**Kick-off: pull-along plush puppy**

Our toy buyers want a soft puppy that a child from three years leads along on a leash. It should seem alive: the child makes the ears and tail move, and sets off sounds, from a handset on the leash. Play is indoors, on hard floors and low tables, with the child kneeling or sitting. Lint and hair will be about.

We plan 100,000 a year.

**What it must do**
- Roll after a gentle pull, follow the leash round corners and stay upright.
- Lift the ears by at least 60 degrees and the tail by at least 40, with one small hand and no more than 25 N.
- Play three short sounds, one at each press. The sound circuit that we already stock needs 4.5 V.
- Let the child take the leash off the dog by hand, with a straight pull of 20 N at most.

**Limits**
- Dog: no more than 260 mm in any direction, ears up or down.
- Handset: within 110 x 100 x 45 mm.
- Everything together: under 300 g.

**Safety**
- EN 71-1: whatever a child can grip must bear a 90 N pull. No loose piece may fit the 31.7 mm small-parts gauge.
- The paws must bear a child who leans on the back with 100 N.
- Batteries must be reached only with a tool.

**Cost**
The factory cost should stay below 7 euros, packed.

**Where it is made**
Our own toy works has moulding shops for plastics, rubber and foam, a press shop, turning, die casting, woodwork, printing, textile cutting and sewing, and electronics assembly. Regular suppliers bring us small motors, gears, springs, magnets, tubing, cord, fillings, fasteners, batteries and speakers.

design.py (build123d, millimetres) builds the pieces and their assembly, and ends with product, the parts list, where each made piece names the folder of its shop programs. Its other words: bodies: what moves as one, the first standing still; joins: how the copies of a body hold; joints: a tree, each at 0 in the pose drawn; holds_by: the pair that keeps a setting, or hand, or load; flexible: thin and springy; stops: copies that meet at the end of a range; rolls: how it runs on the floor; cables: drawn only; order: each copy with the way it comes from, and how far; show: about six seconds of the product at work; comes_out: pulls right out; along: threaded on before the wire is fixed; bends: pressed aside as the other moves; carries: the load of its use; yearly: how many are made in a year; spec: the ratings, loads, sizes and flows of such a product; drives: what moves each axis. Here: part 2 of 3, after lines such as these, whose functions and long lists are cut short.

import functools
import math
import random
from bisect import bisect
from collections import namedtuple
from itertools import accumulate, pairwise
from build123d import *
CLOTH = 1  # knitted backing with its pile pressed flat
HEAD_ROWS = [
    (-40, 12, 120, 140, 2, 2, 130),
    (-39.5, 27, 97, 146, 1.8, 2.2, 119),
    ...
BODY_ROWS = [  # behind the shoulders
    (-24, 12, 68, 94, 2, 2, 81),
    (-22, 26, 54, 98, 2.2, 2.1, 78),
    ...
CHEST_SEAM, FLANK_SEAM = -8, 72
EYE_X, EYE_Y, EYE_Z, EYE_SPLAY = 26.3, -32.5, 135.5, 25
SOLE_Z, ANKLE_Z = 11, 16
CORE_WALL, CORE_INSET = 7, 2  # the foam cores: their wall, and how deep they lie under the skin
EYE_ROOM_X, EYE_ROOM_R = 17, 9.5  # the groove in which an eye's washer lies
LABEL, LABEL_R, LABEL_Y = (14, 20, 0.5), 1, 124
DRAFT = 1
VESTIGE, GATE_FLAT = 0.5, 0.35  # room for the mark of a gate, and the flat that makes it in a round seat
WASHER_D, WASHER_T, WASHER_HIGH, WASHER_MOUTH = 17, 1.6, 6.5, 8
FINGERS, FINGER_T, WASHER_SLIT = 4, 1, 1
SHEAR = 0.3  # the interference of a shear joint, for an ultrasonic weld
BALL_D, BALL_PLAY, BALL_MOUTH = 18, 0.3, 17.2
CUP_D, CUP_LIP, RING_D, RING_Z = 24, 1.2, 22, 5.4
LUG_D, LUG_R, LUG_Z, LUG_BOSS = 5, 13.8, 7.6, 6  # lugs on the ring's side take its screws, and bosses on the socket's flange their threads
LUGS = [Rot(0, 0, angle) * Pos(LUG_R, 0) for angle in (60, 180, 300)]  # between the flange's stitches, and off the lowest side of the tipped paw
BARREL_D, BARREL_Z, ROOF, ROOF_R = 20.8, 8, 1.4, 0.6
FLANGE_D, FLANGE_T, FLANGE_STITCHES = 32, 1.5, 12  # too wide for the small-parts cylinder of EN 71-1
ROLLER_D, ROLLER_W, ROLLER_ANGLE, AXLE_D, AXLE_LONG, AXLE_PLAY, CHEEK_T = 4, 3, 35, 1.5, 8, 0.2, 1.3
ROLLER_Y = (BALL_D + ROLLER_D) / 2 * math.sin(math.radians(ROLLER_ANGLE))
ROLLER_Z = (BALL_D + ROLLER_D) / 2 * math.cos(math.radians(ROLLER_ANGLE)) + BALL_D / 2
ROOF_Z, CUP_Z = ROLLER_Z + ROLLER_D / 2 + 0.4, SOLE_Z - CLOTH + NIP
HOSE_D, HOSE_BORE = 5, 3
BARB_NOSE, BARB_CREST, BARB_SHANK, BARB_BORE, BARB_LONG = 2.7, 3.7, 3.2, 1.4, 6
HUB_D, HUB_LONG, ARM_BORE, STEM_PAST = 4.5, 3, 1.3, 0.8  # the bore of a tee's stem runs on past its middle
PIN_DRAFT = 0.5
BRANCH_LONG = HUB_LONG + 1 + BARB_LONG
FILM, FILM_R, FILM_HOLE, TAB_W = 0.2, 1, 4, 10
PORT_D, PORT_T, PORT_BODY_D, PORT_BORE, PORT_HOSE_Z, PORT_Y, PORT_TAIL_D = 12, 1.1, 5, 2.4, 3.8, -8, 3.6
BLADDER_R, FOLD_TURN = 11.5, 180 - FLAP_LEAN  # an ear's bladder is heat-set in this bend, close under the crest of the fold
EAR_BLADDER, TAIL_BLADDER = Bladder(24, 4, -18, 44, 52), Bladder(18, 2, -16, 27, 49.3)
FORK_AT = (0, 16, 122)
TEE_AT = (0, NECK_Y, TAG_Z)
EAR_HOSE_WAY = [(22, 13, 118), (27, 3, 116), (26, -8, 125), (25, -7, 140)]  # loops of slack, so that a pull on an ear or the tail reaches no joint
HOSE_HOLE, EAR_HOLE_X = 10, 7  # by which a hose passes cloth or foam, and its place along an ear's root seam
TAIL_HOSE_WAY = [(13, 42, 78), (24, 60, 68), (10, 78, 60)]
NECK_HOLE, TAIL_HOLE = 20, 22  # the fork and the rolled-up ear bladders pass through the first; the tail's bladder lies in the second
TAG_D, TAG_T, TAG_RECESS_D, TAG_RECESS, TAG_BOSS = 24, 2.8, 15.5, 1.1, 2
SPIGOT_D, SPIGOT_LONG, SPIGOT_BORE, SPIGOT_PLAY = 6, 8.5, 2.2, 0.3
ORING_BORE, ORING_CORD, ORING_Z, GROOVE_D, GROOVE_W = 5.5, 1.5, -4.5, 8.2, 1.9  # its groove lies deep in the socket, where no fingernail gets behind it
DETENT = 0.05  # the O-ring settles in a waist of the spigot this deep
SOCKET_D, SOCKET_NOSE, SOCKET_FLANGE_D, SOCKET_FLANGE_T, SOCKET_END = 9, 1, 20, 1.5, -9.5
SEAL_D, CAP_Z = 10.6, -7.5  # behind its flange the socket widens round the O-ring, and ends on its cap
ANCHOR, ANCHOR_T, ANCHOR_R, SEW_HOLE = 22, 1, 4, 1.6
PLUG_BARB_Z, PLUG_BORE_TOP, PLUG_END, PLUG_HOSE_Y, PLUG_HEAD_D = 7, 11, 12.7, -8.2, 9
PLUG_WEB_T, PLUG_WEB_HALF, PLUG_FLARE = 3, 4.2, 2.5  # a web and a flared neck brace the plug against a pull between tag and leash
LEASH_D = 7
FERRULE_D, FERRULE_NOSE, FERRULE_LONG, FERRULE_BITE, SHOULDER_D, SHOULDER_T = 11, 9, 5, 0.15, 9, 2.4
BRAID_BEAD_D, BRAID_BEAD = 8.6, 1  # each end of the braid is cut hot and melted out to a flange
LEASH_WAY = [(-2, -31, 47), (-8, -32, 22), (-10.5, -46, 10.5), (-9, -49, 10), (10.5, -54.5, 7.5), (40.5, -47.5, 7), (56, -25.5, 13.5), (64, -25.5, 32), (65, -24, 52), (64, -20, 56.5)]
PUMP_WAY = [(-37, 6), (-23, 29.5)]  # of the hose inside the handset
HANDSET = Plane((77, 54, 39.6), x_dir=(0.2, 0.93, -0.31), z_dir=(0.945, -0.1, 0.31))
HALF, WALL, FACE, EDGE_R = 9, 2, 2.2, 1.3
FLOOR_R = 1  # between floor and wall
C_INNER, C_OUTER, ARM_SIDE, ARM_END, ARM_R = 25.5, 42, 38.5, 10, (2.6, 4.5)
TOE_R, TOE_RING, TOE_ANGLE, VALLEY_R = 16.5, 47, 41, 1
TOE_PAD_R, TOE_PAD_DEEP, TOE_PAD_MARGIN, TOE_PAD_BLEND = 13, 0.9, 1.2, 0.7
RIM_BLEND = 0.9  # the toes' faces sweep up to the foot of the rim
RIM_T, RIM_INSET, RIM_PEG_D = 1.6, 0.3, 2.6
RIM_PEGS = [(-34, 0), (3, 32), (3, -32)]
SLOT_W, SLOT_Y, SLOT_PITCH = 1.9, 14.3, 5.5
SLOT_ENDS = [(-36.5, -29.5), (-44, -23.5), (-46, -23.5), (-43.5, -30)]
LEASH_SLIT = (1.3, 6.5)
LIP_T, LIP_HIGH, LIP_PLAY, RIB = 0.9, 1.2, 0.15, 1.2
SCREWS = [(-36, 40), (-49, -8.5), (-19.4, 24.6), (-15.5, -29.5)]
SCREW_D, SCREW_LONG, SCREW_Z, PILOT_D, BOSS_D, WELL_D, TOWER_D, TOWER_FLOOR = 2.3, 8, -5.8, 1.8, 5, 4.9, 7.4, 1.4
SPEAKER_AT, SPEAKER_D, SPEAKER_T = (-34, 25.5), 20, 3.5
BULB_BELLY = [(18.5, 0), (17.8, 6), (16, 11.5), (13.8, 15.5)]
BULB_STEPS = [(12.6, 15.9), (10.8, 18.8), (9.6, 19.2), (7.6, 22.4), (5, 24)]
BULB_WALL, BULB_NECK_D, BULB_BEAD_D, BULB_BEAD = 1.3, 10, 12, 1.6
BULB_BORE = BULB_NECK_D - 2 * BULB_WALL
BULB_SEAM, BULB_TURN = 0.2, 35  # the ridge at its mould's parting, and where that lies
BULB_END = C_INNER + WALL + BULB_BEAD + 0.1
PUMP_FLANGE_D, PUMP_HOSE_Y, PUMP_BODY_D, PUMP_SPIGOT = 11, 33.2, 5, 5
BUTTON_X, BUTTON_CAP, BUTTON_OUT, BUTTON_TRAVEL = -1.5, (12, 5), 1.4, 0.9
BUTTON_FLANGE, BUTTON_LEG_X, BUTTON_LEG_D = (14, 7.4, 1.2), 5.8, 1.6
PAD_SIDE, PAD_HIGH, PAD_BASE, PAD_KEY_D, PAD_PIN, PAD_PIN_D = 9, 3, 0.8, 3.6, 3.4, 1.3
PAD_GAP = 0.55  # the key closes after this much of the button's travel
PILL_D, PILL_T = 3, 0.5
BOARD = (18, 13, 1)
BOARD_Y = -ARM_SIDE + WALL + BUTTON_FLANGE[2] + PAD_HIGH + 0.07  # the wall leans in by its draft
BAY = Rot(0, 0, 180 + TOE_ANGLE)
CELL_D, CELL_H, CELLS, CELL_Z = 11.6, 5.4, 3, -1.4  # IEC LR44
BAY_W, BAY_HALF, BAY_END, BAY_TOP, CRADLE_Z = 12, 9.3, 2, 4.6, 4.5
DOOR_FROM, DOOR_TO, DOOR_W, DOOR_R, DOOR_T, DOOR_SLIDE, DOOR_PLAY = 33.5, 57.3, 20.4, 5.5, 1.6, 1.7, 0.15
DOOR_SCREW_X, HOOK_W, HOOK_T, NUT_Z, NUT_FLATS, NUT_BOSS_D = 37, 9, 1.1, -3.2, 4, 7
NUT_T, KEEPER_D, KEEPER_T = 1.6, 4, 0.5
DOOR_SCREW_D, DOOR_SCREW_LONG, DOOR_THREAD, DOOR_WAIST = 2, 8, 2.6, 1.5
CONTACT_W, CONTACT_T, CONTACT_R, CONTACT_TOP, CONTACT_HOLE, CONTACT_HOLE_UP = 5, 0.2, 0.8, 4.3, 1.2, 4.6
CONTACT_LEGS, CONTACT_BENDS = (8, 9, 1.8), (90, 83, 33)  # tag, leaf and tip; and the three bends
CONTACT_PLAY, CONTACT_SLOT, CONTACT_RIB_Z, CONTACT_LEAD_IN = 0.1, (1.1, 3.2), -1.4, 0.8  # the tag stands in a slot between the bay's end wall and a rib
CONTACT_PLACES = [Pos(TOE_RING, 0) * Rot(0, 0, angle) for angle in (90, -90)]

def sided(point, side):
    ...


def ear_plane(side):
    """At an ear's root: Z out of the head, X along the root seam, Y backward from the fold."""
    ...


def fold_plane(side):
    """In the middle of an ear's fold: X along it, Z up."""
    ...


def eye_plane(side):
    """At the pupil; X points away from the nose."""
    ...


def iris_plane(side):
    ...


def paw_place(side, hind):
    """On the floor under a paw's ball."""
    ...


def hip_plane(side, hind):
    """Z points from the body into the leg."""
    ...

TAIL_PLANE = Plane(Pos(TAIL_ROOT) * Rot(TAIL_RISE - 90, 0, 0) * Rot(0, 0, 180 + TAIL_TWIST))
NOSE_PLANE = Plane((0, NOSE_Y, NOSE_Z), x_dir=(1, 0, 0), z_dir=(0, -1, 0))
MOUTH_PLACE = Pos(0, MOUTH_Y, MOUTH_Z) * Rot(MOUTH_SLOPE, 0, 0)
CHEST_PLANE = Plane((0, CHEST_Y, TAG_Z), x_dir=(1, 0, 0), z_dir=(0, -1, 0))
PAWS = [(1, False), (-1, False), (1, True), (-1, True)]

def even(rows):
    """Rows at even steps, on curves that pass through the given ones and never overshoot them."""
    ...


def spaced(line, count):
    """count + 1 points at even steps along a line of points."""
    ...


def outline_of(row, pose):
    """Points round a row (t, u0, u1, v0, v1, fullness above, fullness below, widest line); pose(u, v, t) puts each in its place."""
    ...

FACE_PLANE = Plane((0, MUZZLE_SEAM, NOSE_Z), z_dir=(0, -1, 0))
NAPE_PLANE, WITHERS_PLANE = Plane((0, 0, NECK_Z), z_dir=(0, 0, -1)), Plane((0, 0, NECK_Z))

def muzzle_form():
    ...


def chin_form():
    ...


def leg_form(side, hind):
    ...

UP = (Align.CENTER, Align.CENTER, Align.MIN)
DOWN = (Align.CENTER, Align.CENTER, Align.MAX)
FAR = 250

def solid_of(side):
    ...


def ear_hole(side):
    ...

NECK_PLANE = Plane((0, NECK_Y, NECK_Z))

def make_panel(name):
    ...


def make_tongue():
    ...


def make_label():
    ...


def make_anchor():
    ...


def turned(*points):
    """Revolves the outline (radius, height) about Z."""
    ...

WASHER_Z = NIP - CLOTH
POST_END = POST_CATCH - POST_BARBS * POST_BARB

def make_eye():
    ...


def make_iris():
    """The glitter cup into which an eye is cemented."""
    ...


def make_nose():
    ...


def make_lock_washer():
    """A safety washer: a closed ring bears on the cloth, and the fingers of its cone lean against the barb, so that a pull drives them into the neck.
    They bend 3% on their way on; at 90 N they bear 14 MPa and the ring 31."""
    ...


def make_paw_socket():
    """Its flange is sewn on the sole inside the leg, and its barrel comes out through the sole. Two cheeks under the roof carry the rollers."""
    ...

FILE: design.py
def make_roller():
    """The ball runs on two of these, whose axles lie across the dog: the drag is a sixth of the load."""
    with BuildPart() as roller:
        Cylinder(ROLLER_D / 2, ROLLER_W)
        Hole(AXLE_D / 2 - 0.01)
    return roller.part


def make_axle():
    """A steel pin that is pressed through a roller and turns with it in the cheeks."""
    with BuildPart() as axle:
        Cylinder(AXLE_D / 2, AXLE_LONG)
        chamfer(axle.edges().filter_by(GeomType.CIRCLE), 0.2)
    return axle.part


def make_ball_ring():
    """It slips over the socket's barrel, is screwed up against its end, and nips the sole's edge against the flange."""
    step, seat = BARREL_D / 2 + 0.04, BALL_D / 2 + BALL_PLAY
    lug_high = SOLE_Z - CLOTH - LUG_Z
    with BuildPart() as ring:
        add(turned((0, RING_Z), (RING_D / 2 - 0.5, RING_Z), (RING_D / 2, RING_Z + 0.6), (CUP_D / 2 - 0.35, CUP_Z - CUP_LIP), (CUP_D / 2, CUP_Z - CUP_LIP), (CUP_D / 2, CUP_Z), (0, CUP_Z)))
        with Locations(*[lug * Pos(0, 0, LUG_Z) for lug in LUGS]):
            Cylinder(LUG_D / 2, lug_high, align=UP)
            Box(LUG_R - RING_D / 2, LUG_D - 0.4, lug_high, align=(Align.MAX, Align.CENTER, Align.MIN))
            Hole(SCREW_D / 2 + 0.15)
        add(turned((0, RING_Z), (BALL_MOUTH / 2, RING_Z), (BALL_MOUTH / 2, RING_Z + 0.4), (seat - 0.15, RING_Z + 1.7), (seat, BARREL_Z), (step, BARREL_Z), (step + 0.03, CUP_Z - 0.3), (step + 0.3, CUP_Z), (0, CUP_Z)), mode=Mode.SUBTRACT)
    return ring.part


def make_ball():
    with BuildPart() as ball:
        Sphere(BALL_D / 2)
    return ball.part


# ================================================================ air lines
def barb():
    """A hose tail along Z: its nose enters the bore freely, and its crest ends in a square shoulder. The hose is cemented on its shank."""
    nose, crest, shank = BARB_NOSE / 2, BARB_CREST / 2, BARB_SHANK / 2
    return turned((0, 0), (shank, 0), (shank, BARB_LONG / 2), (crest, BARB_LONG / 2), (crest, BARB_LONG / 2 + 0.3), (shank, BARB_LONG - 0.6), (nose, BARB_LONG), (0, BARB_LONG))


def bore(mouth, diameter, depth):
    """It narrows from its mouth, against the plane's Z, so that its pin draws."""
    return Solid.make_cone(diameter / 2 - depth * math.tan(math.radians(PIN_DRAFT)), diameter / 2, depth, mouth.offset(-depth))


def branch(angle):
    return Plane((0, 0, 0), x_dir=(0, 0, 1), z_dir=(math.cos(math.radians(angle)), math.sin(math.radians(angle)), 0))


TEE_BRANCHES = (90, 0, 180)  # the stem first
TEE_BORES = [(branch(90).offset(BRANCH_LONG), BARB_BORE, BRANCH_LONG + STEM_PAST), *((branch(angle).offset(BRANCH_LONG), ARM_BORE, BRANCH_LONG - 0.1) for angle in TEE_BRANCHES[1:])]


def make_tee():
    with BuildPart() as tee:
        Sphere(HUB_D / 2 + 0.4)
        for angle in TEE_BRANCHES:
            with Locations(branch(angle).offset(1.5)):
                Cone(HUB_D / 2 - 0.25, HUB_D / 2, HUB_LONG - 0.5, align=UP)
            with Locations(branch(angle).offset(HUB_LONG + 1)):
                add(barb())
        for sizes in TEE_BORES:
            add(bore(*sizes), mode=Mode.SUBTRACT)
    return tee.part


TEE_PLACE = Plane(TEE_AT, x_dir=(0, 1, 0), z_dir=(1, 0, 0)).location
FORK_PLACE = Pos(FORK_AT) * Rot(-90, 0, 0)


def port(place, angle):
    """Where a hose ends on a fitting, and the way that it leaves."""
    return Plane(place * branch(angle).offset(HUB_LONG + 1).location)


def ear_bladder_plane(side):
    """Where the bladder rises out of the ear's base into the fold."""
    return Plane(fold_plane(side).location * Pos(0, BLADDER_R) * Rot(0, 0, 180))


def bladder_place(root):
    """Y along the limb, Z through the flat of the bladder."""
    return root.location * Rot(90, 0, 0)


PORT_TAIL = Plane((-PORT_BODY_D / 2 - 0.5, 0, PORT_HOSE_Z), x_dir=(0, 0, 1), z_dir=(-1, 0, 0))
PORT_BORES = [(Plane((0, 0, 0), x_dir=(1, 0, 0), z_dir=(0, 0, -1)), PORT_BORE, PORT_HOSE_Z + 1), (PORT_TAIL.offset(BARB_LONG), BARB_BORE, BARB_LONG - PORT_TAIL.origin.X - PORT_BORE / 4)]


def make_port():
    """An elbow whose flange is welded over the hole in a bladder. The hose is cemented on its plain tail."""
    body, top = PORT_BODY_D / 2, PORT_HOSE_Z + PORT_BODY_D / 2
    with BuildPart() as elbow:
        add(turned((0, 0), (PORT_D / 2, 0), (PORT_D / 2, PORT_T), (body + 0.4, PORT_T + 0.1), (body, PORT_T + 0.4), (body, top), (0, top)))
        with Locations(PORT_TAIL):
            Cylinder(body - 0.3, -PORT_TAIL.origin.X, align=DOWN)
            Cylinder(PORT_TAIL_D / 2, BARB_LONG, align=UP)
        chamfer(elbow.edges().sort_by(Axis.X)[0], 0.2)
        for sizes in PORT_BORES:
            add(bore(*sizes), mode=Mode.SUBTRACT)
    return elbow.part


def port_place(root):
    return bladder_place(root) * Pos(0, PORT_Y, FILM) * Rot(0, 0, 90)


def inlet(root):
    return Plane(port_place(root) * PORT_TAIL.location)


def film_corners(bladder):
    """Round the flat film: the pouch with its margin, and the tail's tab, which is caught in the tip seam."""
    width, margin, start, end, tip = bladder
    edge = [(width / 2, start), (width / 2, end), *dict.fromkeys([(TAB_W / 2, end + 2 * margin), (TAB_W / 2, tip)])]
    return [*edge, *[(-x, y) for x, y in edge[::-1]]]


def flat_film(bladder, ply):
    """The film that bears the port (1) or the plain one (-1). The two are welded together along their margin, and are drawn empty."""
    with BuildPart() as film:
        with BuildSketch() as outline:
            Polygon(*film_corners(bladder), align=None)
            fillet(outline.vertices(), FILM_R)
            if ply > 0:
                with Locations((0, PORT_Y)):
                    Circle(FILM_HOLE / 2, mode=Mode.SUBTRACT)
        extrude(amount=ply * FILM)
    return film.part


def full_d(bladder):
    """The pouch fills to a round tube."""
    return 2 * (bladder.width - 2 * bladder.margin) / math.pi


def fold_length(ply):
    return (BLADDER_R + ply * FILM / 2) * math.radians(FOLD_TURN)


def make_ear_film(ply):
    """The outer (1) or the inner film (-1), as it lies over the ear's fold."""
    film, fold = flat_film(EAR_BLADDER, ply), Axis((0, 0, -BLADDER_R), (-1, 0, 0))
    rising, hanging = split(film, Plane.XZ), split(Pos(0, -fold_length(ply)) * film, Plane.XZ, Keep.BOTTOM)
    with BuildPart() as folded:
        with BuildSketch(Plane.XZ), Locations((0, ply * FILM / 2)):
            Rectangle(EAR_BLADDER.width, FILM)
        revolve(axis=fold, revolution_arc=FOLD_TURN)
        add([rising, hanging.rotate(fold, FOLD_TURN)])
    return folded.part


def make_tail_film(ply):
    return flat_film(TAIL_BLADDER, ply)


def ear_hose(side):
    """From the fork round a loop, out through the head and up the ear's base."""
    way = [*(sided(point, side) for point in EAR_HOSE_WAY), ear_hole(side).offset(-CORE_WALL).origin, ear_hole(side).origin]
    return run_between(port(FORK_PLACE, 90 - 90 * side), inlet(ear_bladder_plane(side)), *way)


def run_between(start, end, *through, lead=(BARB_LONG + 1, BARB_LONG + 1)):
    """Straight over the barb at each end, and in easy bends between."""
    a, b = start.origin + start.z_dir * lead[0], end.origin + end.z_dir * lead[1]
    points = [a, *map(Vector, through), b]
    bends = Edge.make_spline(points, [start.z_dir, -end.z_dir], parameters=[0, *accumulate((q - p).length for p, q in pairwise(points))], scale=False)
    return Wire([Edge.make_line(start.origin, a), bends, Edge.make_line(b, end.origin)])


SOCKET_PORT = Plane(CHEST_PLANE.offset(SOCKET_END).origin, z_dir=(0, 1, 0))
HOSE_RUNS = {
    "Chest hose": Wire([Edge.make_line(SOCKET_PORT.origin, port(TEE_PLACE, 180).origin)]),
    "Neck hose": run_between(port(TEE_PLACE, 90), port(FORK_PLACE, 90)),
    "Left ear hose": ear_hose(1),
    "Right ear hose": ear_hose(-1),
    "Tail hose": run_between(port(TEE_PLACE, 0), inlet(TAIL_PLANE), *TAIL_HOSE_WAY),
}


def swept(run, outer, inner=0):
    with BuildPart() as hose:
        with BuildSketch(Plane(run @ 0, z_dir=run % 0)):
            Circle(outer / 2)
            if inner:
                Circle(inner / 2, mode=Mode.SUBTRACT)
        sweep(path=run)
    return hose.part


def make_hose(name):
    return swept(HOSE_RUNS[name], HOSE_D, HOSE_BORE)


# ================================================================ foam cores
# Head and trunk each hold their shape on a hollow core of soft moulded foam, whose two halves close round the air lines
CORES = {  # its rows, and the flat faces that bound it
    "head": (HEAD_ROWS, [FACE_PLANE, NAPE_PLANE, ear_plane(1), iris_plane(1)]),
    "trunk": (BODY_ROWS, [CHEST_PLANE.offset(CORE_INSET - CLOTH - ANCHOR_T - SOCKET_FLANGE_T), WITHERS_PLANE, hip_plane(1, False), hip_plane(1, True), TAIL_PLANE,
                          Plane((0, LABEL_Y - LABEL[1] / 2 + CORE_INSET, 0), z_dir=(0, 1, 0))]),
}


@functools.cache
def core_body(part, depth):
    """The left half of the head or the trunk, so deep under its skin."""
    rows, faces = CORES[part]
    low, high = (-max(row[1] for row in rows), rows[0][0], min(row[2] for row in rows)), (max(row[1] for row in rows), rows[-1][0], max(row[3] for row in rows))

    def sunk(point):
        return tuple(v + depth * (a + b - 2 * v) / (b - a) for v, a, b in zip(point, low, high))

    steps = even([(y, -half, half, *rest) for y, half, *rest in rows])
    with BuildPart() as body:
        sections = [spaced(outline_of(steps[round(k * (len(steps) - 1) / 20)], lambda u, v, t: sunk((-u, t, v))), 24)[:-1] for k in range(21)]
        loft([Face(Wire([Edge.make_spline(list(map(Vector, points)), periodic=True, parameters=list(range(25)))])) for points in sections])
        split(bisect_by=Plane.YZ)
        for face in faces:
            split(bisect_by=face.offset(-depth), keep=Keep.BOTTOM)
        if part == "head":
            with BuildSketch(Plane.YZ.offset(EYE_ROOM_X - depth)), Locations((EYE_Y, EYE_Z)):
                Circle(EYE_ROOM_R + depth)
            extrude(amount=high[0], taper=-DRAFT, mode=Mode.SUBTRACT)
    return body.part


def core_openings(part):
    """For the neck's hose; for an ear's hose in the head; for the chest socket and the tail's bladder in the trunk."""
    through = 3 * CORE_WALL
    neck = NECK_PLANE * Cylinder(HOSE_HOLE / 2, through)
    if part == "head":
        return [neck, Plane(ear_hole(1).offset(-CORE_INSET - CORE_WALL / 2).origin, z_dir=(1, 0, 0)) * Cone(HOSE_HOLE / 2 + 1, HOSE_HOLE / 2 + 1.5, through)]
    return [neck, CHEST_PLANE * Cylinder(SEAL_D / 2 + 0.1, 2 * through), TAIL_PLANE * Cylinder(TAIL_HOLE / 2, through)]


def make_core(part, side):
    outside, room, openings = core_body(part, CORE_INSET), core_body(part, CORE_INSET + CORE_WALL), core_openings(part)
    with BuildPart() as core:
        add(outside)
        add([room, *openings], mode=Mode.SUBTRACT)
        if side < 0:
            mirror(about=Plane.YZ, mode=Mode.REPLACE)
    return core.part


# ================================================================ filling, as it lies round what is inside
def make_muzzle_filling():
    with BuildPart() as filling:
        add(solid_of(muzzle_form().filling))
        with Locations(NOSE_PLANE):
            Cylinder(WASHER_D / 2 + VESTIGE, 2 * (CLOTH + WASHER_T + 0.2), mode=Mode.SUBTRACT)
            Cylinder(WASHER_MOUTH / 2 + FINGER_T, 2 * (0.3 - POST_END), mode=Mode.SUBTRACT)
    return filling.part


def make_chin_filling():
    with BuildPart() as filling:
        add(solid_of(chin_form().filling))
    return filling.part


def make_leg_filling(side, hind):
    with BuildPart() as filling:
        add(solid_of(leg_form(side, hind).filling))
        Cylinder(FLANGE_D / 2 + VESTIGE, SOLE_Z + FLANGE_T, align=UP, mode=Mode.SUBTRACT)
        Cylinder(BARREL_D / 2 + 0.6, ROOF_Z + ROOF, align=UP, mode=Mode.SUBTRACT)
        with Locations(*LUGS):
            Cylinder(BOSS_D / 2 + VESTIGE, SOLE_Z + LUG_BOSS, align=UP, mode=Mode.SUBTRACT)
    return filling.part


# ================================================================ coupling and leash, Z out of the chest
def make_chest_socket():
    """Its bore guides the spigot, and the O-ring is laid in from behind, where the socket is wider."""
    seat, outer, under = (SPIGOT_D + SPIGOT_PLAY) / 2, SOCKET_D / 2, -CLOTH - ANCHOR_T
    groove, body, flange, ceiling = GROOVE_D / 2, SEAL_D / 2, SOCKET_FLANGE_D / 2, ORING_Z + GROOVE_W / 2
    with BuildPart() as socket:
        add(turned((seat - 0.01, ceiling), (seat + 0.02, SOCKET_NOSE - 1.2), (seat + 0.5, SOCKET_NOSE), (outer - 0.05, SOCKET_NOSE), (outer, under),
                   (flange, under), (flange, under - SOCKET_FLANGE_T), (body, under - SOCKET_FLANGE_T), (body - 0.05, CAP_Z), (groove + 0.02, CAP_Z), (groove, ceiling)))
        with PolarLocations(flange - 2.5, 6, start_angle=30):  # for the stitches
            Hole(SEW_HOLE / 2)
    return socket.part


def make_socket_cap():
    """It is cemented into the socket behind the O-ring, and bears the hose."""
    seat, groove, body = (SPIGOT_D + SPIGOT_PLAY) / 2, GROOVE_D / 2, SEAL_D / 2
    floor, ledge = SOCKET_NOSE - SPIGOT_LONG - 0.5, ORING_Z - GROOVE_W / 2
    with BuildPart() as cap:
        add(turned((0, floor), (seat - 0.03, floor), (seat, ledge), (groove - 0.05, ledge), (groove - 0.02, CAP_Z), (body - 0.05, CAP_Z), (body - 0.1, SOCKET_END), (0, SOCKET_END)))
        with Locations(Pos(0, 0, SOCKET_END) * Rot(180, 0, 0)):
            add(barb())
        add(bore(Plane((0, 0, SOCKET_END - BARB_LONG), z_dir=(0, 0, -1)), BARB_BORE, BARB_LONG + 3), mode=Mode.SUBTRACT)
    return cap.part


PLUG_PORT = Plane((0, PLUG_HOSE_Y, PLUG_BARB_Z), x_dir=(1, 0, 0), z_dir=(0, -1, 0))
PLUG_TIP = SOCKET_NOSE - SPIGOT_LONG
PLUG_BORES = [(Plane((0, 0, PLUG_TIP), z_dir=(0, 0, -1)), SPIGOT_BORE, PLUG_BORE_TOP - PLUG_TIP), (PLUG_PORT.offset(BARB_LONG), BARB_BORE, BARB_LONG - PLUG_HOSE_Y)]


def make_plug():
    """A web in the plane of the elbow ties collar, head and shoulder together; it dips in a round relief under the tag's boss."""
    r, tip, waist, head = SPIGOT_D / 2, PLUG_TIP, SPIGOT_D / 2 - DETENT, PLUG_HEAD_D / 2
    shoulder, web_foot, web_top = PLUG_HOSE_Y + SHOULDER_T, SOCKET_NOSE + 1, PLUG_END - TAG_BOSS
    with BuildPart() as plug:
        add(turned((0, tip), (r - 0.6, tip), (r, tip + 1), (r, ORING_Z - 1.3), (waist, ORING_Z - 0.7), (waist, ORING_Z + 1.1), (r, ORING_Z + 1.7),
                   (r, SOCKET_NOSE), (r + 2, SOCKET_NOSE + 0.08), (r + 2, SOCKET_NOSE + 1.2), (r, SOCKET_NOSE + 1.4),
                   (r, web_top - PLUG_FLARE), (head, web_top), (head, PLUG_END - 0.4), (head - 0.4, PLUG_END - 0.05), (0, PLUG_END)))
        with Locations(PLUG_PORT):
            Cylinder(HOSE_D / 2 + 0.1, -PLUG_HOSE_Y, align=DOWN)
            Cylinder(SHOULDER_D / 2, SHOULDER_T, align=DOWN)
            add(barb())
        with BuildSketch(Plane.YZ):
            Polygon((PLUG_WEB_HALF, web_foot), (PLUG_WEB_HALF, web_top), (shoulder, web_top), (shoulder, web_foot + 1), (-head, web_foot), align=None)
        extrude(amount=PLUG_WEB_T / 2, both=True)
        with Locations(Pos(0, (shoulder - PLUG_WEB_HALF) / 2, web_top) * Rot(0, 90, 0)):
            Cylinder(-(shoulder + PLUG_WEB_HALF) / 2, PLUG_HEAD_D, mode=Mode.SUBTRACT)
        for sizes in PLUG_BORES:
            add(bore(*sizes), mode=Mode.SUBTRACT)
    return plug.part


def make_o_ring():
    with BuildPart() as ring:
        Torus((ORING_BORE + ORING_CORD) / 2, ORING_CORD / 2)
    return ring.part


def make_tag():
    """The yellow disc, which is also the plug's grip. Its boss finds the plug's head with a lead-in, and is welded over it in a shear joint."""
    r, head, recess = TAG_D / 2, PLUG_HEAD_D / 2, TAG_RECESS_D / 2
    joint = [(head - SHEAR / 2, 0), (head - SHEAR / 2, 0.5 - TAG_BOSS), (head + 0.1, 0.25 - TAG_BOSS), (head + 0.1, -TAG_BOSS)]
    with BuildPart() as tag:
        add(turned((0, 0), *joint, (head + 1.1, -TAG_BOSS), (head + 1.2, 0), (r, 0), (r - 0.05, TAG_T), (recess, TAG_T), (recess - 0.6, TAG_T - TAG_RECESS), (0, TAG_T - TAG_RECESS)))
        fillet(tag.edges().filter_by(GeomType.CIRCLE).group_by(Axis.Z)[-1], 0.8)
    return tag.part


def make_ferrule():
    """Its throat squeezes braid and hose on a barb, and the braid's flange can't pass it. Its skirt is cemented over the shoulder behind that barb."""
    grip, skirt, ledge, end = LEASH_D / 2 - FERRULE_BITE, SHOULDER_D / 2 + 0.06, FERRULE_LONG - BRAID_BEAD, FERRULE_LONG + SHOULDER_T - 0.2
    with BuildPart() as ferrule:
        add(turned((grip, 0), (FERRULE_NOSE / 2, 0), (FERRULE_D / 2 - 0.05, ledge - 1), (FERRULE_D / 2, end), (skirt + 0.2, end), (skirt + 0.02, end - 0.3), (skirt, FERRULE_LONG),
                   (BRAID_BEAD_D / 2, FERRULE_LONG), (BRAID_BEAD_D / 2, ledge), (grip + 0.05, ledge)))
    return ferrule.part


UNION_PORTS = [Plane((0, 0, 0), z_dir=(0, 0, -1)), Plane((0, 0, SHOULDER_T), z_dir=(0, 0, 1))]
UNION_BORES = [(end.offset(BARB_LONG), BARB_BORE, BARB_LONG + SHOULDER_T / 2) for end in UNION_PORTS]


def make_union():
    # It ends the leash inside the middle toe, and hands its pull to the shells
    with BuildPart() as union:
        Cylinder(SHOULDER_D / 2, SHOULDER_T, align=UP)
        split(bisect_by=Plane.XZ.offset(GATE_FLAT - SHOULDER_D / 2))
        with Locations(*UNION_PORTS):
            add(barb())
        for sizes in UNION_BORES:
            add(bore(*sizes), mode=Mode.SUBTRACT)
    return union.part


TOE_TIP = -TOE_RING - TOE_R
PUMP_PORT = Plane((-PUMP_BODY_D / 2 - 1.5, PUMP_HOSE_Y, 0), x_dir=(0, 0, 1), z_dir=(-1, 0, 0))
LEASH_START = Plane(CHEST_PLANE.location * PLUG_PORT.location)
TOE_FERRULE = Plane((TOE_TIP + WALL + 0.8, 0, 0), x_dir=(0, 0, 1), z_dir=(1, 0, 0))
LEASH_END = Plane(HANDSET.location * TOE_FERRULE.offset(FERRULE_LONG).location * Rot(180, 0, 0))
LEASH_RUN = run_between(LEASH_START, LEASH_END, *LEASH_WAY, lead=(7, 7))


def make_leash_braid():
    with BuildPart() as braid:
        add(swept(LEASH_RUN, LEASH_D, HOSE_D))
        with BuildSketch(LEASH_START, LEASH_END):
            Circle(BRAID_BEAD_D / 2)
            Circle(HOSE_D / 2 + 0.5, mode=Mode.SUBTRACT)
        extrude(amount=BRAID_BEAD)
    return braid.part


def make_leash_hose():
    return swept(LEASH_RUN, HOSE_D, HOSE_BORE)


def make_pump_hose():
    """From the union round the C to the pump base."""
    run = run_between(TOE_FERRULE.offset(FERRULE_LONG + SHOULDER_T), PUMP_PORT, *PUMP_WAY, lead=(BARB_LONG + 0.5, BARB_LONG + 0.5))
    return swept(run, HOSE_D, HOSE_BORE)


# ================================================================ handset
TOES = [(-TOE_RING * math.cos(math.radians(a)), TOE_RING * math.sin(math.radians(a))) for a in (TOE_ANGLE, 0, -TOE_ANGLE)]
CEILING, FLOOR = HALF - FACE, WALL - HALF
BACKWARD = Plane((0, 0, 0), x_dir=(1, 0, 0), z_dir=(0, 0, -1))


@functools.cache
def c_outline():
    with BuildSketch() as c:
        Circle(C_OUTER)
        with Locations((ARM_END, 0)):
            Rectangle(2 * C_OUTER, 2 * ARM_SIDE, align=(Align.MAX, Align.CENTER), mode=Mode.INTERSECT)
        with Locations((C_OUTER, 0)):
            SlotCenterToCenter(2 * C_OUTER, 2 * C_INNER, mode=Mode.SUBTRACT)
        for radius, y in zip(ARM_R, (C_INNER, ARM_SIDE)):
            fillet([v for v in c.vertices() if abs(v.X - ARM_END) + abs(abs(v.Y) - y) < 0.01], radius)
        fillet([v for v in c.vertices() if v.X < 0 and abs(abs(v.Y) - ARM_SIDE) < 0.01], 8)
    return c.sketch.face()

@functools.cache
def paw_outline(inset=0):
    if inset:
        return Face(paw_outline().outer_wire().offset_2d(-inset))
    with BuildSketch() as paw:
        add(c_outline())
        with Locations(*TOES):
            Circle(TOE_R)
        Polygon(*TOES, *[(x * 0.8, y * 0.8) for x, y in TOES[::-1]], align=None)
        fillet([v for v in paw.vertices() if math.hypot(v.X, v.Y) > C_OUTER - 1.5 and min(abs(math.dist((v.X, v.Y), toe) - TOE_R) for toe in TOES) < 0.01 and math.hypot(v.X, v.Y) < TOE_RING], VALLEY_R)
    return paw.sketch.face()


@functools.cache
def shell_blank(front):
    """A half of the handset before it is hollowed."""
    with BuildPart() as blank:
        extrude((Plane.XY if front else BACKWARD) * paw_outline(), amount=HALF, taper=DRAFT)
        fillet(blank.faces().sort_by(Axis.Z)[-1 if front else 0].edges(), EDGE_R)
    return blank.part


def back_room():
    """The hollow of the back shell, with its corners rounded."""
    corner = FLOOR_R + 0.3
    outline = Face(paw_outline(WALL + corner).outer_wire().offset_2d(corner))
    with BuildPart() as room:
        extrude(BACKWARD * outline, amount=-FLOOR, taper=DRAFT)
        fillet(room.faces().sort_by(Axis.Z)[0].edges(), FLOOR_R)
    return room.part


@functools.cache
def toe_pads():
    with BuildPart() as pads:
        with BuildSketch(Plane.XY.offset(HALF)) as outline:
            with Locations(*TOES):
                Circle(TOE_PAD_R)
            Circle(C_OUTER + TOE_PAD_MARGIN, mode=Mode.SUBTRACT)
            fillet([v for v in outline.vertices() if math.hypot(v.X, v.Y) < C_OUTER + TOE_PAD_MARGIN + 0.1], 2.5)
        extrude(amount=-TOE_PAD_DEEP, taper=40)
    return pads.part


def rim_blend():
    foot, sweep = C_OUTER - RIM_INSET + 0.1, TOE_ANGLE + 15
    with BuildPart() as blend:
        with BuildSketch(Plane.XZ.rotated((0, 0, 180 - sweep))):
            with BuildLine():
                Polyline((foot + RIM_BLEND, HALF), (foot, HALF), (foot, HALF + RIM_BLEND), (foot + 0.4, HALF + RIM_BLEND))
                SagittaArc((foot + 0.4, HALF + RIM_BLEND), (foot + RIM_BLEND, HALF), -0.1)
            make_face()
        revolve(axis=Axis.Z, revolution_arc=2 * sweep)
    return blend.part


def sound_slots():
    with BuildSketch() as slots:
        for k, (start, end) in enumerate(SLOT_ENDS):
            with Locations(((start + end) / 2, SLOT_Y + k * SLOT_PITCH)):
                RectangleRounded(end - start, SLOT_W, 0.5)
    return slots.sketch


def rib(x, y, length, width, z_from, z_to):
    """It stands on z_from, and tapers toward z_to."""
    base = Plane((x, y, z_from), x_dir=(1, 0, 0), z_dir=(0, 0, z_to - z_from))
    return extrude(base * Rectangle(length, width), amount=abs(z_to - z_from), taper=0.6)


def shared_ribs(z):
    """What both shells have on their inner face at z: a stop behind the union, a seat for the pump base, and slots for the board."""
    way, ends = -math.copysign(1, z), BOARD[0] / 2
    ribs = [rib(TOE_FERRULE.origin.X + FERRULE_LONG + SHOULDER_T + RIB / 2 + 0.2, 0, RIB, 7, z, -way * (HOSE_D / 2 + 0.2))]
    ribs += [rib(0, ARM_SIDE - WALL - 1.5, RIB, 4, z, -way * (PUMP_BODY_D / 2 + 0.1))]
    for side in (1, -1):
        post = rib(BUTTON_X + side * (ends + 0.2), BOARD_Y - 1.1, 2.4, 6.8, z, z + way * 3)
        ribs.append(post - Pos(BUTTON_X, BOARD_Y + BOARD[2] / 2 - 0.05) * Box(BOARD[0] + 0.4, BOARD[2] + 0.25, 2 * HALF))
    return ribs


def side_openings(square=False):
    """Across the parting: for the leash, both ends of the bulb, and the button."""
    def hole(place, diameter):
        return place * (Box(diameter, diameter, 7) if square else Cylinder(diameter / 2, 7))

    return [hole(Pos(TOE_TIP, 0) * Rot(0, 90, 0), LEASH_D + 0.1), Pos(TOE_TIP + 1, -LEASH_SLIT[1] / 2) * Box(5, LEASH_SLIT[1], LEASH_SLIT[0] + 2 * square),
            *(hole(Pos(0, side * C_INNER) * Rot(90, 0, 0), BULB_NECK_D + 0.1) for side in (1, -1)),
            Pos(BUTTON_X, -ARM_SIDE) * Box(BUTTON_CAP[0] + 0.4, 5, BUTTON_CAP[1] + 0.4)]


def make_front_shell():
    ribs, openings, gaps, pads, slots, blend = shared_ribs(CEILING), side_openings(), side_openings(True), toe_pads(), sound_slots(), rim_blend()
    ribs += [BAY * rib(TOE_RING, 0, RIB + 0.3, 2 * (BAY_HALF + BAY_END), CEILING, CRADLE_Z + 0.2)]
    ribs += [Pos(SPEAKER_AT) * Rot(0, 0, angle) * rib(SPEAKER_D / 2 + 0.1 + RIB / 2, 0, RIB, 3, CEILING, CEILING - 2.5) for angle in (55, 130, 312)]
    foot, nut_top = SCREW_Z + TOWER_FLOOR, NUT_Z + NUT_T + 0.3
    with BuildPart() as lip:
        extrude(paw_outline(WALL - LIP_T), amount=LIP_HIGH, dir=(0, 0, -1))
        extrude(paw_outline(WALL), amount=LIP_HIGH, dir=(0, 0, -1), mode=Mode.SUBTRACT)
        add(gaps, mode=Mode.SUBTRACT)
    with BuildPart() as shell:
        add(shell_blank(True))
        extrude(Plane.XY * paw_outline(WALL), amount=CEILING, taper=DRAFT, mode=Mode.SUBTRACT)
        add(pads, mode=Mode.SUBTRACT)
        fillet([edge for edge in shell.edges(Select.LAST) if edge.center().Z > HALF - 0.01 or edge.bounding_box().size.Z < 0.01], TOE_PAD_BLEND)
        add(openings, mode=Mode.SUBTRACT)
        add([lip.part, blend, *ribs])
        with Locations(*[(x, y, foot) for x, y in SCREWS]):
            Cone(BOSS_D / 2 - 0.1, BOSS_D / 2 + 0.05, CEILING - foot, align=UP)
            Cone(PILOT_D / 2 + 0.04, PILOT_D / 2 - 0.06, CEILING - foot - 0.3, align=UP, mode=Mode.SUBTRACT)
        with Locations(BAY * Pos(DOOR_SCREW_X, 0, nut_top)):  # keeps the door's nut in its pocket
            Cone(2.15, 2.25, CEILING - nut_top, align=UP)
            Cone(1.22, 1.13, CEILING - nut_top, align=UP, mode=Mode.SUBTRACT)
        extrude(Plane.XY.offset(CEILING - 0.01) * slots, amount=FACE + 1, mode=Mode.SUBTRACT)
        with Locations(*[(x, y, CEILING) for x, y in RIM_PEGS]):
            Cylinder(RIM_PEG_D / 2 + 0.1, FACE, align=UP, mode=Mode.SUBTRACT)
    return shell.part


def door_outline(grow=0, slide=0):
    return Pos((DOOR_FROM - slide + DOOR_TO) / 2, 0) * RectangleRounded(DOOR_TO - DOOR_FROM + slide + 2 * grow, DOOR_W + 2 * grow, DOOR_R + grow)


def screw_slot(width):
    """The way of the door's captive screw as the door slides."""
    return Pos(DOOR_SCREW_X - DOOR_SLIDE / 2, 0) * SlotCenterToCenter(DOOR_SLIDE, width)


def back_pockets():
    """What is sunk into the back from outside: the door's recess and the screw wells."""
    wells = [Pos(x, y, -HALF) * Cone(WELL_D / 2 + 0.06, WELL_D / 2, SCREW_Z + HALF, align=UP) for x, y in SCREWS]
    return [BAY * extrude(Pos(0, 0, -HALF) * door_outline(DOOR_PLAY, DOOR_SLIDE + VESTIGE), amount=DOOR_T), *wells]


def contact_rib():
    """It ties the bay's end wall to the toe's wall and backs the tag, so that the contact can't rock away from the cells."""
    start, end = BAY_HALF + BAY_END, TOE_R - WALL + 0.3
    return rib((start + end) / 2, 0, end - start, RIB, FLOOR, CONTACT_RIB_Z)


def contact_slot():
    """For the tag, with a lead-in on the rib. It runs on into the end wall, which leaves room for the solder and for the mould's steel."""
    x, z = contact_line()[0]
    back = x + CONTACT_T / 2 + 0.02
    with BuildPart() as slot:
        with BuildSketch(Plane.XY.offset(z - 0.5)), Locations((back, 0)):
            Rectangle(*CONTACT_SLOT, align=(Align.MAX, Align.CENTER))
        extrude(amount=BAY_TOP - z, taper=-0.6)
        with Locations((back, 0, CONTACT_RIB_Z)):
            Box(CONTACT_LEAD_IN, 2 * RIB, CONTACT_LEAD_IN, rotation=(0, 45, 0))
    return slot.part


def make_back_shell():
    hollow, ribs, openings, pockets, ledge = back_room(), shared_ribs(FLOOR), side_openings(), back_pockets(), DOOR_T - HALF
    seat, boss, shank, keeper = door_outline(DOOR_PLAY + RIB, DOOR_SLIDE + VESTIGE), screw_slot(NUT_BOSS_D), screw_slot(DOOR_SCREW_D + 0.3), screw_slot(KEEPER_D + 0.4)
    tag_rib, tag_slot = contact_rib(), contact_slot()
    with BuildPart() as bay:
        extrude(Pos(0, 0, FLOOR) * seat, amount=ledge + RIB - FLOOR)
        with BuildSketch(Plane.XY.offset(BAY_TOP)), Locations((TOE_RING, 0)):
            RectangleRounded(BAY_W + 2 * RIB, 2 * (BAY_HALF + BAY_END), 1.5)
        extrude(amount=FLOOR - BAY_TOP, taper=-0.6)
        extrude(Pos(0, 0, FLOOR) * boss, amount=NUT_Z + NUT_T - FLOOR, taper=DRAFT)
        with Locations(*CONTACT_PLACES):
            add(tag_rib)
    with BuildPart() as rooms:
        with BuildSketch(Plane.XY.offset(BAY_TOP)), Locations((TOE_RING, 0)):
            RectangleRounded(BAY_W + 0.1, 2 * BAY_HALF, 0.6)
        extrude(amount=ledge - BAY_TOP, taper=0.6)
        with Locations((TOE_RING, 0, CONTACT_TOP - CONTACT_T - CONTACT_R)):  # notches for the contacts
            Box(CONTACT_W + 0.2, 2 * (BAY_HALF + BAY_END + 0.5), 3, align=UP)
        with Locations(*CONTACT_PLACES):
            add(tag_slot)
        with Locations((DOOR_TO + DOOR_PLAY, 0, ledge)):  # for the door's hook
            Box(DOOR_SLIDE + HOOK_T + 0.25, HOOK_W + 0.4, RIB, align=(Align.MAX, Align.CENTER, Align.MIN))
        with Locations((DOOR_TO + DOOR_PLAY, 0, FLOOR)):
            Box(RIB + 0.2, HOOK_W + 0.4, RIB, align=(Align.MIN, Align.CENTER, Align.MIN))
        extrude(Pos(0, 0, ledge) * shank, amount=NUT_Z + NUT_T - ledge, taper=-DRAFT)
        extrude(Pos(0, 0, ledge) * keeper, amount=KEEPER_T + 0.2)
        with BuildSketch(Plane.XY.offset(NUT_Z)), Locations((DOOR_SCREW_X, 0)):
            RegularPolygon(NUT_FLATS / 2 + 0.05, 6, major_radius=False, rotation=30)
        extrude(amount=NUT_T)
    with BuildPart() as shell:
        add(shell_blank(False))
        add(hollow, mode=Mode.SUBTRACT)
        extrude(paw_outline(WALL - LIP_T - LIP_PLAY), amount=LIP_HIGH + 0.2, dir=(0, 0, -1), mode=Mode.SUBTRACT)
        add(openings, mode=Mode.SUBTRACT)
        add([BAY * bay.part, *ribs])
        with Locations(*[(x, y, FLOOR) for x, y in SCREWS]):
            Cone(TOWER_D / 2 + 0.05, TOWER_D / 2, SCREW_Z + TOWER_FLOOR - FLOOR, align=UP)
            Cylinder(SCREW_D / 2 + 0.15, 4, align=UP, mode=Mode.SUBTRACT)
        add([BAY * rooms.part, *pockets], mode=Mode.SUBTRACT)
    return shell.part


def make_rim():
    slots = sound_slots()
    with BuildPart() as rim:
        extrude(Plane.XY * Face(c_outline().outer_wire().offset_2d(-RIM_INSET)), amount=RIM_T, taper=3)
        fillet(rim.faces().sort_by(Axis.Z)[-1].edges(), 0.7)
        extrude(slots, amount=RIM_T, mode=Mode.SUBTRACT)
        with Locations(*RIM_PEGS):
            Cylinder(RIM_PEG_D / 2, FACE - 0.1, align=DOWN)
    return rim.part


def make_door():
    """Outer face on Z = 0. With its screw backed 2.2 out of the nut, it slides from under its hook and lifts off, and takes the screw along."""
    outline, under = door_outline(), WALL + 0.15
    with BuildPart() as door:
        with BuildSketch():
            add(outline)
        extrude(amount=DOOR_T)
        with BuildSketch(Plane.XZ):
            Polygon((DOOR_TO - HOOK_T, DOOR_T), (DOOR_TO, DOOR_T), (DOOR_TO, under), (DOOR_TO + DOOR_SLIDE - 0.1, under), (DOOR_TO + DOOR_SLIDE - 0.1, under + HOOK_T), (DOOR_TO - HOOK_T, under + HOOK_T), align=None)
        extrude(amount=HOOK_W / 2, both=True)
        with Locations(Pos(DOOR_SCREW_X, 0) * Rot(180, 0, 0)):
            CounterSinkHole(1.1, 2.3, DOOR_T, 90)
    return door.part


def contact_line():
    """The middle of the strip, in (along the cells, height): up the tag, over the bay's end wall, and down the leaf to its tip."""
    top, outer, inner = CONTACT_TOP - CONTACT_T / 2, BAY_HALF + BAY_END + CONTACT_PLAY + CONTACT_T / 2, BAY_HALF - CONTACT_T / 2
    lean, tip = math.radians(90 - CONTACT_BENDS[1]), math.radians(CONTACT_BENDS[1] + CONTACT_BENDS[2] - 90)
    crest = (inner - CONTACT_LEGS[1] * math.sin(lean), top - CONTACT_LEGS[1] * math.cos(lean))
    return [(outer, top - CONTACT_LEGS[0]), (outer, top), (inner, top), crest, (crest[0] + CONTACT_LEGS[2] * math.sin(tip), crest[1] - CONTACT_LEGS[2] * math.cos(tip))]


def make_contact():
    line = contact_line()
    with BuildPart() as contact:
        with BuildLine(Plane.XZ):
            FilletPolyline(*line, radius=CONTACT_R + CONTACT_T / 2)
        with BuildSketch(Plane.XY.offset(line[0][1])), Locations((line[0][0], 0)):
            Rectangle(CONTACT_T, CONTACT_W)
        sweep()
        with Locations(Pos(line[0][0], 0, line[0][1] + CONTACT_HOLE_UP) * Rot(0, 90, 0)):  # for the lead
            Cylinder(CONTACT_HOLE / 2, 1, mode=Mode.SUBTRACT)
    return contact.part


def make_cell():
    with BuildPart() as cell:
        add(turned((0, 0), (CELL_D / 2, 0), (CELL_D / 2, CELL_H - 0.9), (CELL_D / 2 - 1.2, CELL_H - 0.5), (CELL_D / 2 - 1.6, CELL_H), (0, CELL_H)))
    return cell.part


def make_speaker():
    """Its front rim lies on Z = 0."""
    with BuildPart() as speaker:
        add(turned((0, -0.8), (SPEAKER_D / 2 - 1.2, -0.8), (SPEAKER_D / 2 - 1.2, 0), (SPEAKER_D / 2, 0), (SPEAKER_D / 2, -2), (SPEAKER_D / 2 - 3.5, -2.4), (SPEAKER_D / 2 - 4, -SPEAKER_T), (0, -SPEAKER_T)))
    return speaker.part


def bulb_outline():
    neck, bead, wall_in = BULB_NECK_D / 2, BULB_BEAD_D / 2, BULB_END - BULB_BEAD
    end = [BULB_BELLY[-1], *BULB_STEPS, (neck, wall_in), (bead, wall_in + 0.2), (bead, BULB_END - 0.3), (neck + 0.4, BULB_END), (0, BULB_END)]
    with BuildSketch() as outline:
        with BuildLine():
            Spline(*[(r, -z) for r, z in BULB_BELLY[:0:-1]], *BULB_BELLY)
            Polyline(*end, *[(r, -z) for r, z in end[::-1]])
        make_face()
    return outline.sketch


def bulb_room():
    neck = BULB_BORE / 2
    belly = [(r - BULB_WALL * (1 + z / 150), z * 0.96) for r, z in BULB_BELLY]
    end = [belly[-1], *[(r - BULB_WALL * 0.75, z - BULB_WALL * 0.75) for r, z in BULB_STEPS[:-1]], (neck, BULB_STEPS[-1][1] - BULB_WALL * 0.55)]
    with BuildSketch() as outline:
        with BuildLine():
            Spline(*[(r, -z) for r, z in belly[:0:-1]], *belly)
            Polyline(*end, (neck, BULB_END), (0, BULB_END), (0, BULB_WALL - BULB_END), (neck, BULB_WALL - BULB_END), *[(r, -z) for r, z in end[::-1]])
        make_face()
    return outline.sketch


def bulb_body():
    outline = bulb_outline()
    with BuildPart() as body:
        revolve(Plane.XZ * outline, axis=Axis.Z)
        for angle in (0, 180):
            with BuildSketch(Plane.YZ.rotated((0, 0, angle))):
                with Locations((BULB_SEAM, 0)):
                    add(outline)
                Rectangle(FAR, 2 * BULB_STEPS[-1][1] - 1, mode=Mode.INTERSECT)
            extrude(amount=BULB_SEAM, both=True)
    return body.part


def make_bulb():
    body, room = bulb_body(), Plane.XZ * bulb_room()
    with BuildPart() as bulb:
        add(body)
        revolve(room, axis=Axis.Z, mode=Mode.SUBTRACT)
    return bulb.part


PUMP_R, PUMP_TOP = BULB_BORE / 2 + 0.25, ARM_SIDE - WALL - 0.15
PUMP_TAIL = Plane((PUMP_PORT.origin.X, 0, PUMP_HOSE_Y), x_dir=(0, 0, 1), z_dir=(-1, 0, 0))
PUMP_TAIL_BORE = (PUMP_TAIL.offset(BARB_LONG), BARB_BORE, BARB_LONG - PUMP_PORT.origin.X)


def pump_bore():
    return turned((0, BULB_END - PUMP_SPIGOT), (PUMP_R - 1.5, BULB_END - PUMP_SPIGOT), (PUMP_R - 1.6, BULB_END - 0.4), (1.2, BULB_END), (1.1, PUMP_TOP - 1.4), (0, PUMP_TOP - 1.4))


def make_pump_base():
    """An elbow that turns the bulb's air into the hose; the neck is squeezed 15% between its spigot and the shells. Z along the bulb."""
    r, top, body = PUMP_R, PUMP_TOP, PUMP_BODY_D / 2
    with BuildPart() as base:
        add(turned((0, BULB_END - PUMP_SPIGOT), (r - 0.5, BULB_END - PUMP_SPIGOT), (r + 0.2, BULB_END - PUMP_SPIGOT + 1), (r, BULB_END - PUMP_SPIGOT + 1.2), (r, BULB_END), (PUMP_FLANGE_D / 2, BULB_END), (PUMP_FLANGE_D / 2, BULB_END + 1.1), (body, BULB_END + 1.1), (body, top), (0, top)))
        with Locations(PUMP_TAIL):
            Cylinder(body - 0.3, -PUMP_PORT.origin.X, align=DOWN)
            add(barb())
        add(pump_bore(), mode=Mode.SUBTRACT)
        add(bore(*PUMP_TAIL_BORE), mode=Mode.SUBTRACT)
    return base.part


def make_button():
    """Z out of the handset, from the flange's inner face; its legs end the stroke on the board."""
    flange, tall = BUTTON_FLANGE[2], WALL + BUTTON_OUT
    with BuildPart() as button:
        with BuildSketch():
            RectangleRounded(*BUTTON_FLANGE[:2], 1)
        extrude(amount=flange)
        with BuildSketch(Plane.XY.offset(flange)):
            RectangleRounded(*BUTTON_CAP, 0.9)
        extrude(amount=tall, taper=DRAFT)
        fillet(button.faces().sort_by(Axis.Z)[-1].edges(), 0.4)
        with BuildSketch(), Locations((3, 0), (-3, 0)):
            RectangleRounded(3, BUTTON_CAP[1] - 2.6, 0.5)
        extrude(amount=flange + tall - 1.4, taper=DRAFT, mode=Mode.SUBTRACT)
        with Locations((BUTTON_LEG_X, 0), (-BUTTON_LEG_X, 0)):
            Cylinder(BUTTON_LEG_D / 2, PAD_HIGH - BUTTON_TRAVEL, align=DOWN)
    return button.part


def make_contact_pad():
    """A silicone key whose web is the button's spring. It is cured onto the carbon pill at its tip."""
    key, foot = PAD_KEY_D / 2, PAD_SIDE / 2 - 1
    with BuildPart() as key_pad:
        with BuildSketch():
            RectangleRounded(PAD_SIDE, PAD_SIDE, 0.8)
        extrude(amount=PAD_BASE)
        add(turned((0, PAD_BASE), (foot + 0.2, PAD_BASE), (key, PAD_HIGH - 0.5), (key - 0.05, PAD_HIGH), (0, PAD_HIGH)))
        add(turned((0, 0), (foot - 0.3, 0), (foot - 0.45, PAD_BASE - 0.15), (key - 0.1, PAD_HIGH - 1.2), (PILL_D / 2, PAD_GAP + PILL_T), (0, PAD_GAP + PILL_T)), mode=Mode.SUBTRACT)
        with Locations((PAD_PIN, PAD_PIN), (PAD_PIN, -PAD_PIN)):
            Cylinder(PAD_PIN_D / 2 + 0.15, BOARD[2], align=DOWN)
    return key_pad.part


def make_pill():
    """It bridges the board's two combs with less than 200 ohms."""
    with BuildPart() as pill:
        Cylinder(PILL_D / 2, PILL_T, align=UP)
    return pill.part


def make_sound_board():
    with BuildPart() as board:
        Box(*BOARD, align=UP)
        with Locations((PAD_PIN, PAD_PIN), (PAD_PIN, -PAD_PIN)):
            Hole(PAD_PIN_D / 2)
    return board.part


# ================================================================ screws
def make_shell_screw():
    with BuildPart() as screw:
        add(turned((0, -SCREW_LONG), (0.25, -SCREW_LONG), (SCREW_D / 2, 1.8 - SCREW_LONG), (SCREW_D / 2, 0), (2.2, 0), (2.2, 1.1), (1.45, 1.9), (0, 1.9)))
        with Locations((0, 0, 1.9)), PolarLocations(0, 2, angular_range=180):
            Box(2.4, 0.6, 1.1, align=DOWN, mode=Mode.SUBTRACT)
    return screw.part


def make_door_screw():
    """A captive screw: only its tip is threaded, and its plain waist slides in the keeper."""
    r, waist, tip = DOOR_SCREW_D / 2, DOOR_WAIST / 2, -DOOR_SCREW_LONG
    with BuildPart() as screw:
        add(turned((0, tip), (waist, tip), (r, tip + 0.25), (r, tip + DOOR_THREAD), (waist, tip + DOOR_THREAD), (waist, waist - 2.24), (2.24, 0), (0, 0)))
        with BuildSketch():
            RegularPolygon(0.65, 6, major_radius=False)
        extrude(amount=-0.9, mode=Mode.SUBTRACT)
    return screw.part


def make_nut():
    with BuildPart() as nut:
        with BuildSketch():
            RegularPolygon(NUT_FLATS / 2, 6, major_radius=False, rotation=30)
            Circle(1, mode=Mode.SUBTRACT)
        extrude(amount=NUT_T)
    return nut.part


def make_keeper():
    """It is pushed over the door screw's thread and closes behind it, so that the screw stays in the door."""
    with BuildPart() as keeper:
        Cylinder(KEEPER_D / 2, KEEPER_T, align=UP)
        Hole(DOOR_WAIST / 2 + 0.03)
    return keeper.part


# ================================================================ assembly
HAND = HANDSET.location
CHEST = CHEST_PLANE.location
EYES = [eye_plane(side).location for side in (1, -1)]
BAY_PLACE = HAND * BAY
BOARD_PLACE = HAND * Plane((BUTTON_X, BOARD_Y, 0), x_dir=(1, 0, 0), z_dir=(0, 1, 0)).location
KEY_PLACE = HAND * Plane((BUTTON_X, BOARD_Y, 0), x_dir=(1, 0, 0), z_dir=(0, -1, 0)).location
BULB_PLACE = HAND * Plane((0, 0, 0), x_dir=(1, 0, 0), z_dir=(0, 1, 0)).location
FLIP = Rot(0, 180, 0)
BLADDER_ROOTS = [ear_bladder_plane(1), ear_bladder_plane(-1), TAIL_PLANE]
ROLLERS = [paw_place(*paw) * Pos(0, way * ROLLER_Y, ROLLER_Z) * Rot(0, 90, 0) for paw in PAWS for way in (-1, 1)]
RING_SCREWS = [paw_place(*paw) * lug * Pos(0, 0, LUG_Z) * FLIP for paw in PAWS for lug in LUGS]

if __name__ == "__main__":
    ears, tail = [bladder_place(root) for root in BLADDER_ROOTS[:2]], TAIL_PLANE.location
    paws = [paw_place(*paw) for paw in PAWS]
    paw_socket, ball_ring, ball, roller, axle = make_paw_socket(), make_ball_ring(), make_ball(), make_roller(), make_axle()
    eye, iris, lock_washer, outer_film, inner_film, bladder_port = make_eye(), make_iris(), make_lock_washer(), make_ear_film(1), make_ear_film(-1), make_port()
    tee, ferrule, contact, cell, shell_screw = make_tee(), make_ferrule(), make_contact(), make_cell(), make_shell_screw()
    assembly = Compound(children=[
        Pos() * make_panel("Back"),  # Back-1
        Pos() * make_panel("Belly"),  # Belly-1
        Pos() * make_panel("Chest"),  # Chest-1
        Pos() * make_core("trunk", 1),  # Left trunk core-1
        Pos() * make_core("trunk", -1),  # Right trunk core-1
        Pos(0, LABEL_Y, FLANK_SEAM - LABEL[2] / 2) * make_label(),  # Batch label-1
        Pos() * make_panel("Muzzle"),  # Muzzle-1
        Pos() * make_panel("Chin"),  # Chin-1
        Pos() * make_panel("Face"),  # Face-1
        Pos() * make_panel("Left head side"),  # Left head side-1
        Pos() * make_panel("Right head side"),  # Right head side-1
        Pos() * make_panel("Throat"),  # Throat-1
        Pos() * make_core("head", 1),  # Left head core-1
        Pos() * make_core("head", -1),  # Right head core-1
        Pos() * make_muzzle_filling(),  # Muzzle filling-1
        Pos() * make_chin_filling(),  # Chin filling-1
        MOUTH_PLACE * make_tongue(),  # Tongue-1
        NOSE_PLANE.location * make_nose(),  # Nose-1
        *[place * eye for place in EYES],  # Eye
        *[place * iris for place in EYES],  # Iris
        *[place * Pos(0, 0, WASHER_Z) * lock_washer for place in (*EYES, NOSE_PLANE.location)],  # Lock washer
        ear_plane(1).location * make_panel("Left ear base"),  # Left ear base-1
        ear_plane(-1).location * make_panel("Right ear base"),  # Right ear base-1
        fold_plane(1).location * make_panel("Left ear flap"),  # Left ear flap-1
        fold_plane(-1).location * make_panel("Right ear flap"),  # Right ear flap-1
        tail * make_panel("Tail top"),  # Tail top-1
        tail * make_panel("Tail underside"),  # Tail underside-1
        paws[0] * make_panel("Left foreleg"),  # Left foreleg-1
        paws[1] * make_panel("Right foreleg"),  # Right foreleg-1
        paws[2] * make_panel("Left hind leg"),  # Left hind leg-1
        paws[3] * make_panel("Right hind leg"),  # Right hind leg-1
        paws[0] * make_leg_filling(*PAWS[0]),  # Left foreleg filling-1
        paws[1] * make_leg_filling(*PAWS[1]),  # Right foreleg filling-1
        paws[2] * make_leg_filling(*PAWS[2]),  # Left hind leg filling-1
        paws[3] * make_leg_filling(*PAWS[3]),  # Right hind leg filling-1
        paws[0] * make_panel("Left front sole"),  # Left front sole-1
        paws[1] * make_panel("Right front sole"),  # Right front sole-1
        paws[2] * make_panel("Left hind sole"),  # Left hind sole-1
        paws[3] * make_panel("Right hind sole"),  # Right hind sole-1
        *[place * paw_socket for place in paws],  # Paw socket
        *[place * ball_ring for place in paws],  # Ball ring
        *[place * Pos(0, 0, BALL_D / 2) * ball for place in paws],  # Ball
        *[place * roller for place in ROLLERS],  # Roller
        *[place * axle for place in ROLLERS],  # Axle
        *[place * shell_screw for place in RING_SCREWS],  # Ring screw
        *[place * outer_film for place in ears],  # Outer ear bladder film
        *[place * inner_film for place in ears],  # Inner ear bladder film
        bladder_place(TAIL_PLANE) * make_tail_film(1),  # Lower tail bladder film-1
        bladder_place(TAIL_PLANE) * make_tail_film(-1),  # Upper tail bladder film-1
        *[port_place(root) * bladder_port for root in BLADDER_ROOTS],  # Bladder port
        *[place * tee for place in (TEE_PLACE, FORK_PLACE)],  # Tee
        Pos() * make_hose("Chest hose"),  # Chest hose-1
        Pos() * make_hose("Neck hose"),  # Neck hose-1
        Pos() * make_hose("Left ear hose"),  # Left ear hose-1
        Pos() * make_hose("Right ear hose"),  # Right ear hose-1
        Pos() * make_hose("Tail hose"),  # Tail hose-1
        CHEST * Pos(0, 0, -CLOTH - ANCHOR_T) * make_anchor(),  # Anchor-1
        CHEST * make_chest_socket(),  # Chest socket-1
        CHEST * make_socket_cap(),  # Socket cap-1
        CHEST * make_plug(),  # Leash plug-1
        CHEST * Pos(0, 0, ORING_Z) * make_o_ring(),  # O-ring-1
        CHEST * Pos(0, 0, PLUG_END) * make_tag(),  # Tag-1
        Pos() * make_leash_hose(),  # Leash hose-1
        Pos() * make_leash_braid(),  # Leash braid-1
        *[place * ferrule for place in (LEASH_START.offset(FERRULE_LONG).location * FLIP, HAND * TOE_FERRULE.location)],  # Ferrule
        HAND * TOE_FERRULE.offset(FERRULE_LONG).location * make_union(),  # Union-1
        HAND * make_pump_hose(),  # Pump hose-1
        HAND * make_front_shell(),  # Front shell-1
        HAND * make_back_shell(),  # Back shell-1
        HAND * Pos(0, 0, HALF) * make_rim(),  # Rim-1
        BULB_PLACE * Rot(0, 0, -BULB_TURN) * make_bulb(),  # Bulb-1
        BULB_PLACE * make_pump_base(),  # Pump base-1
        KEY_PLACE * Pos(0, 0, PAD_HIGH) * make_button(),  # Button-1
        KEY_PLACE * make_contact_pad(),  # Contact pad-1
        KEY_PLACE * Pos(0, 0, PAD_GAP) * make_pill(),  # Carbon pill-1
        BOARD_PLACE * make_sound_board(),  # Sound board-1
        HAND * Pos(*SPEAKER_AT, CEILING) * make_speaker(),  # Speaker-1
        *[BAY_PLACE * place * contact for place in CONTACT_PLACES],  # Cell contact
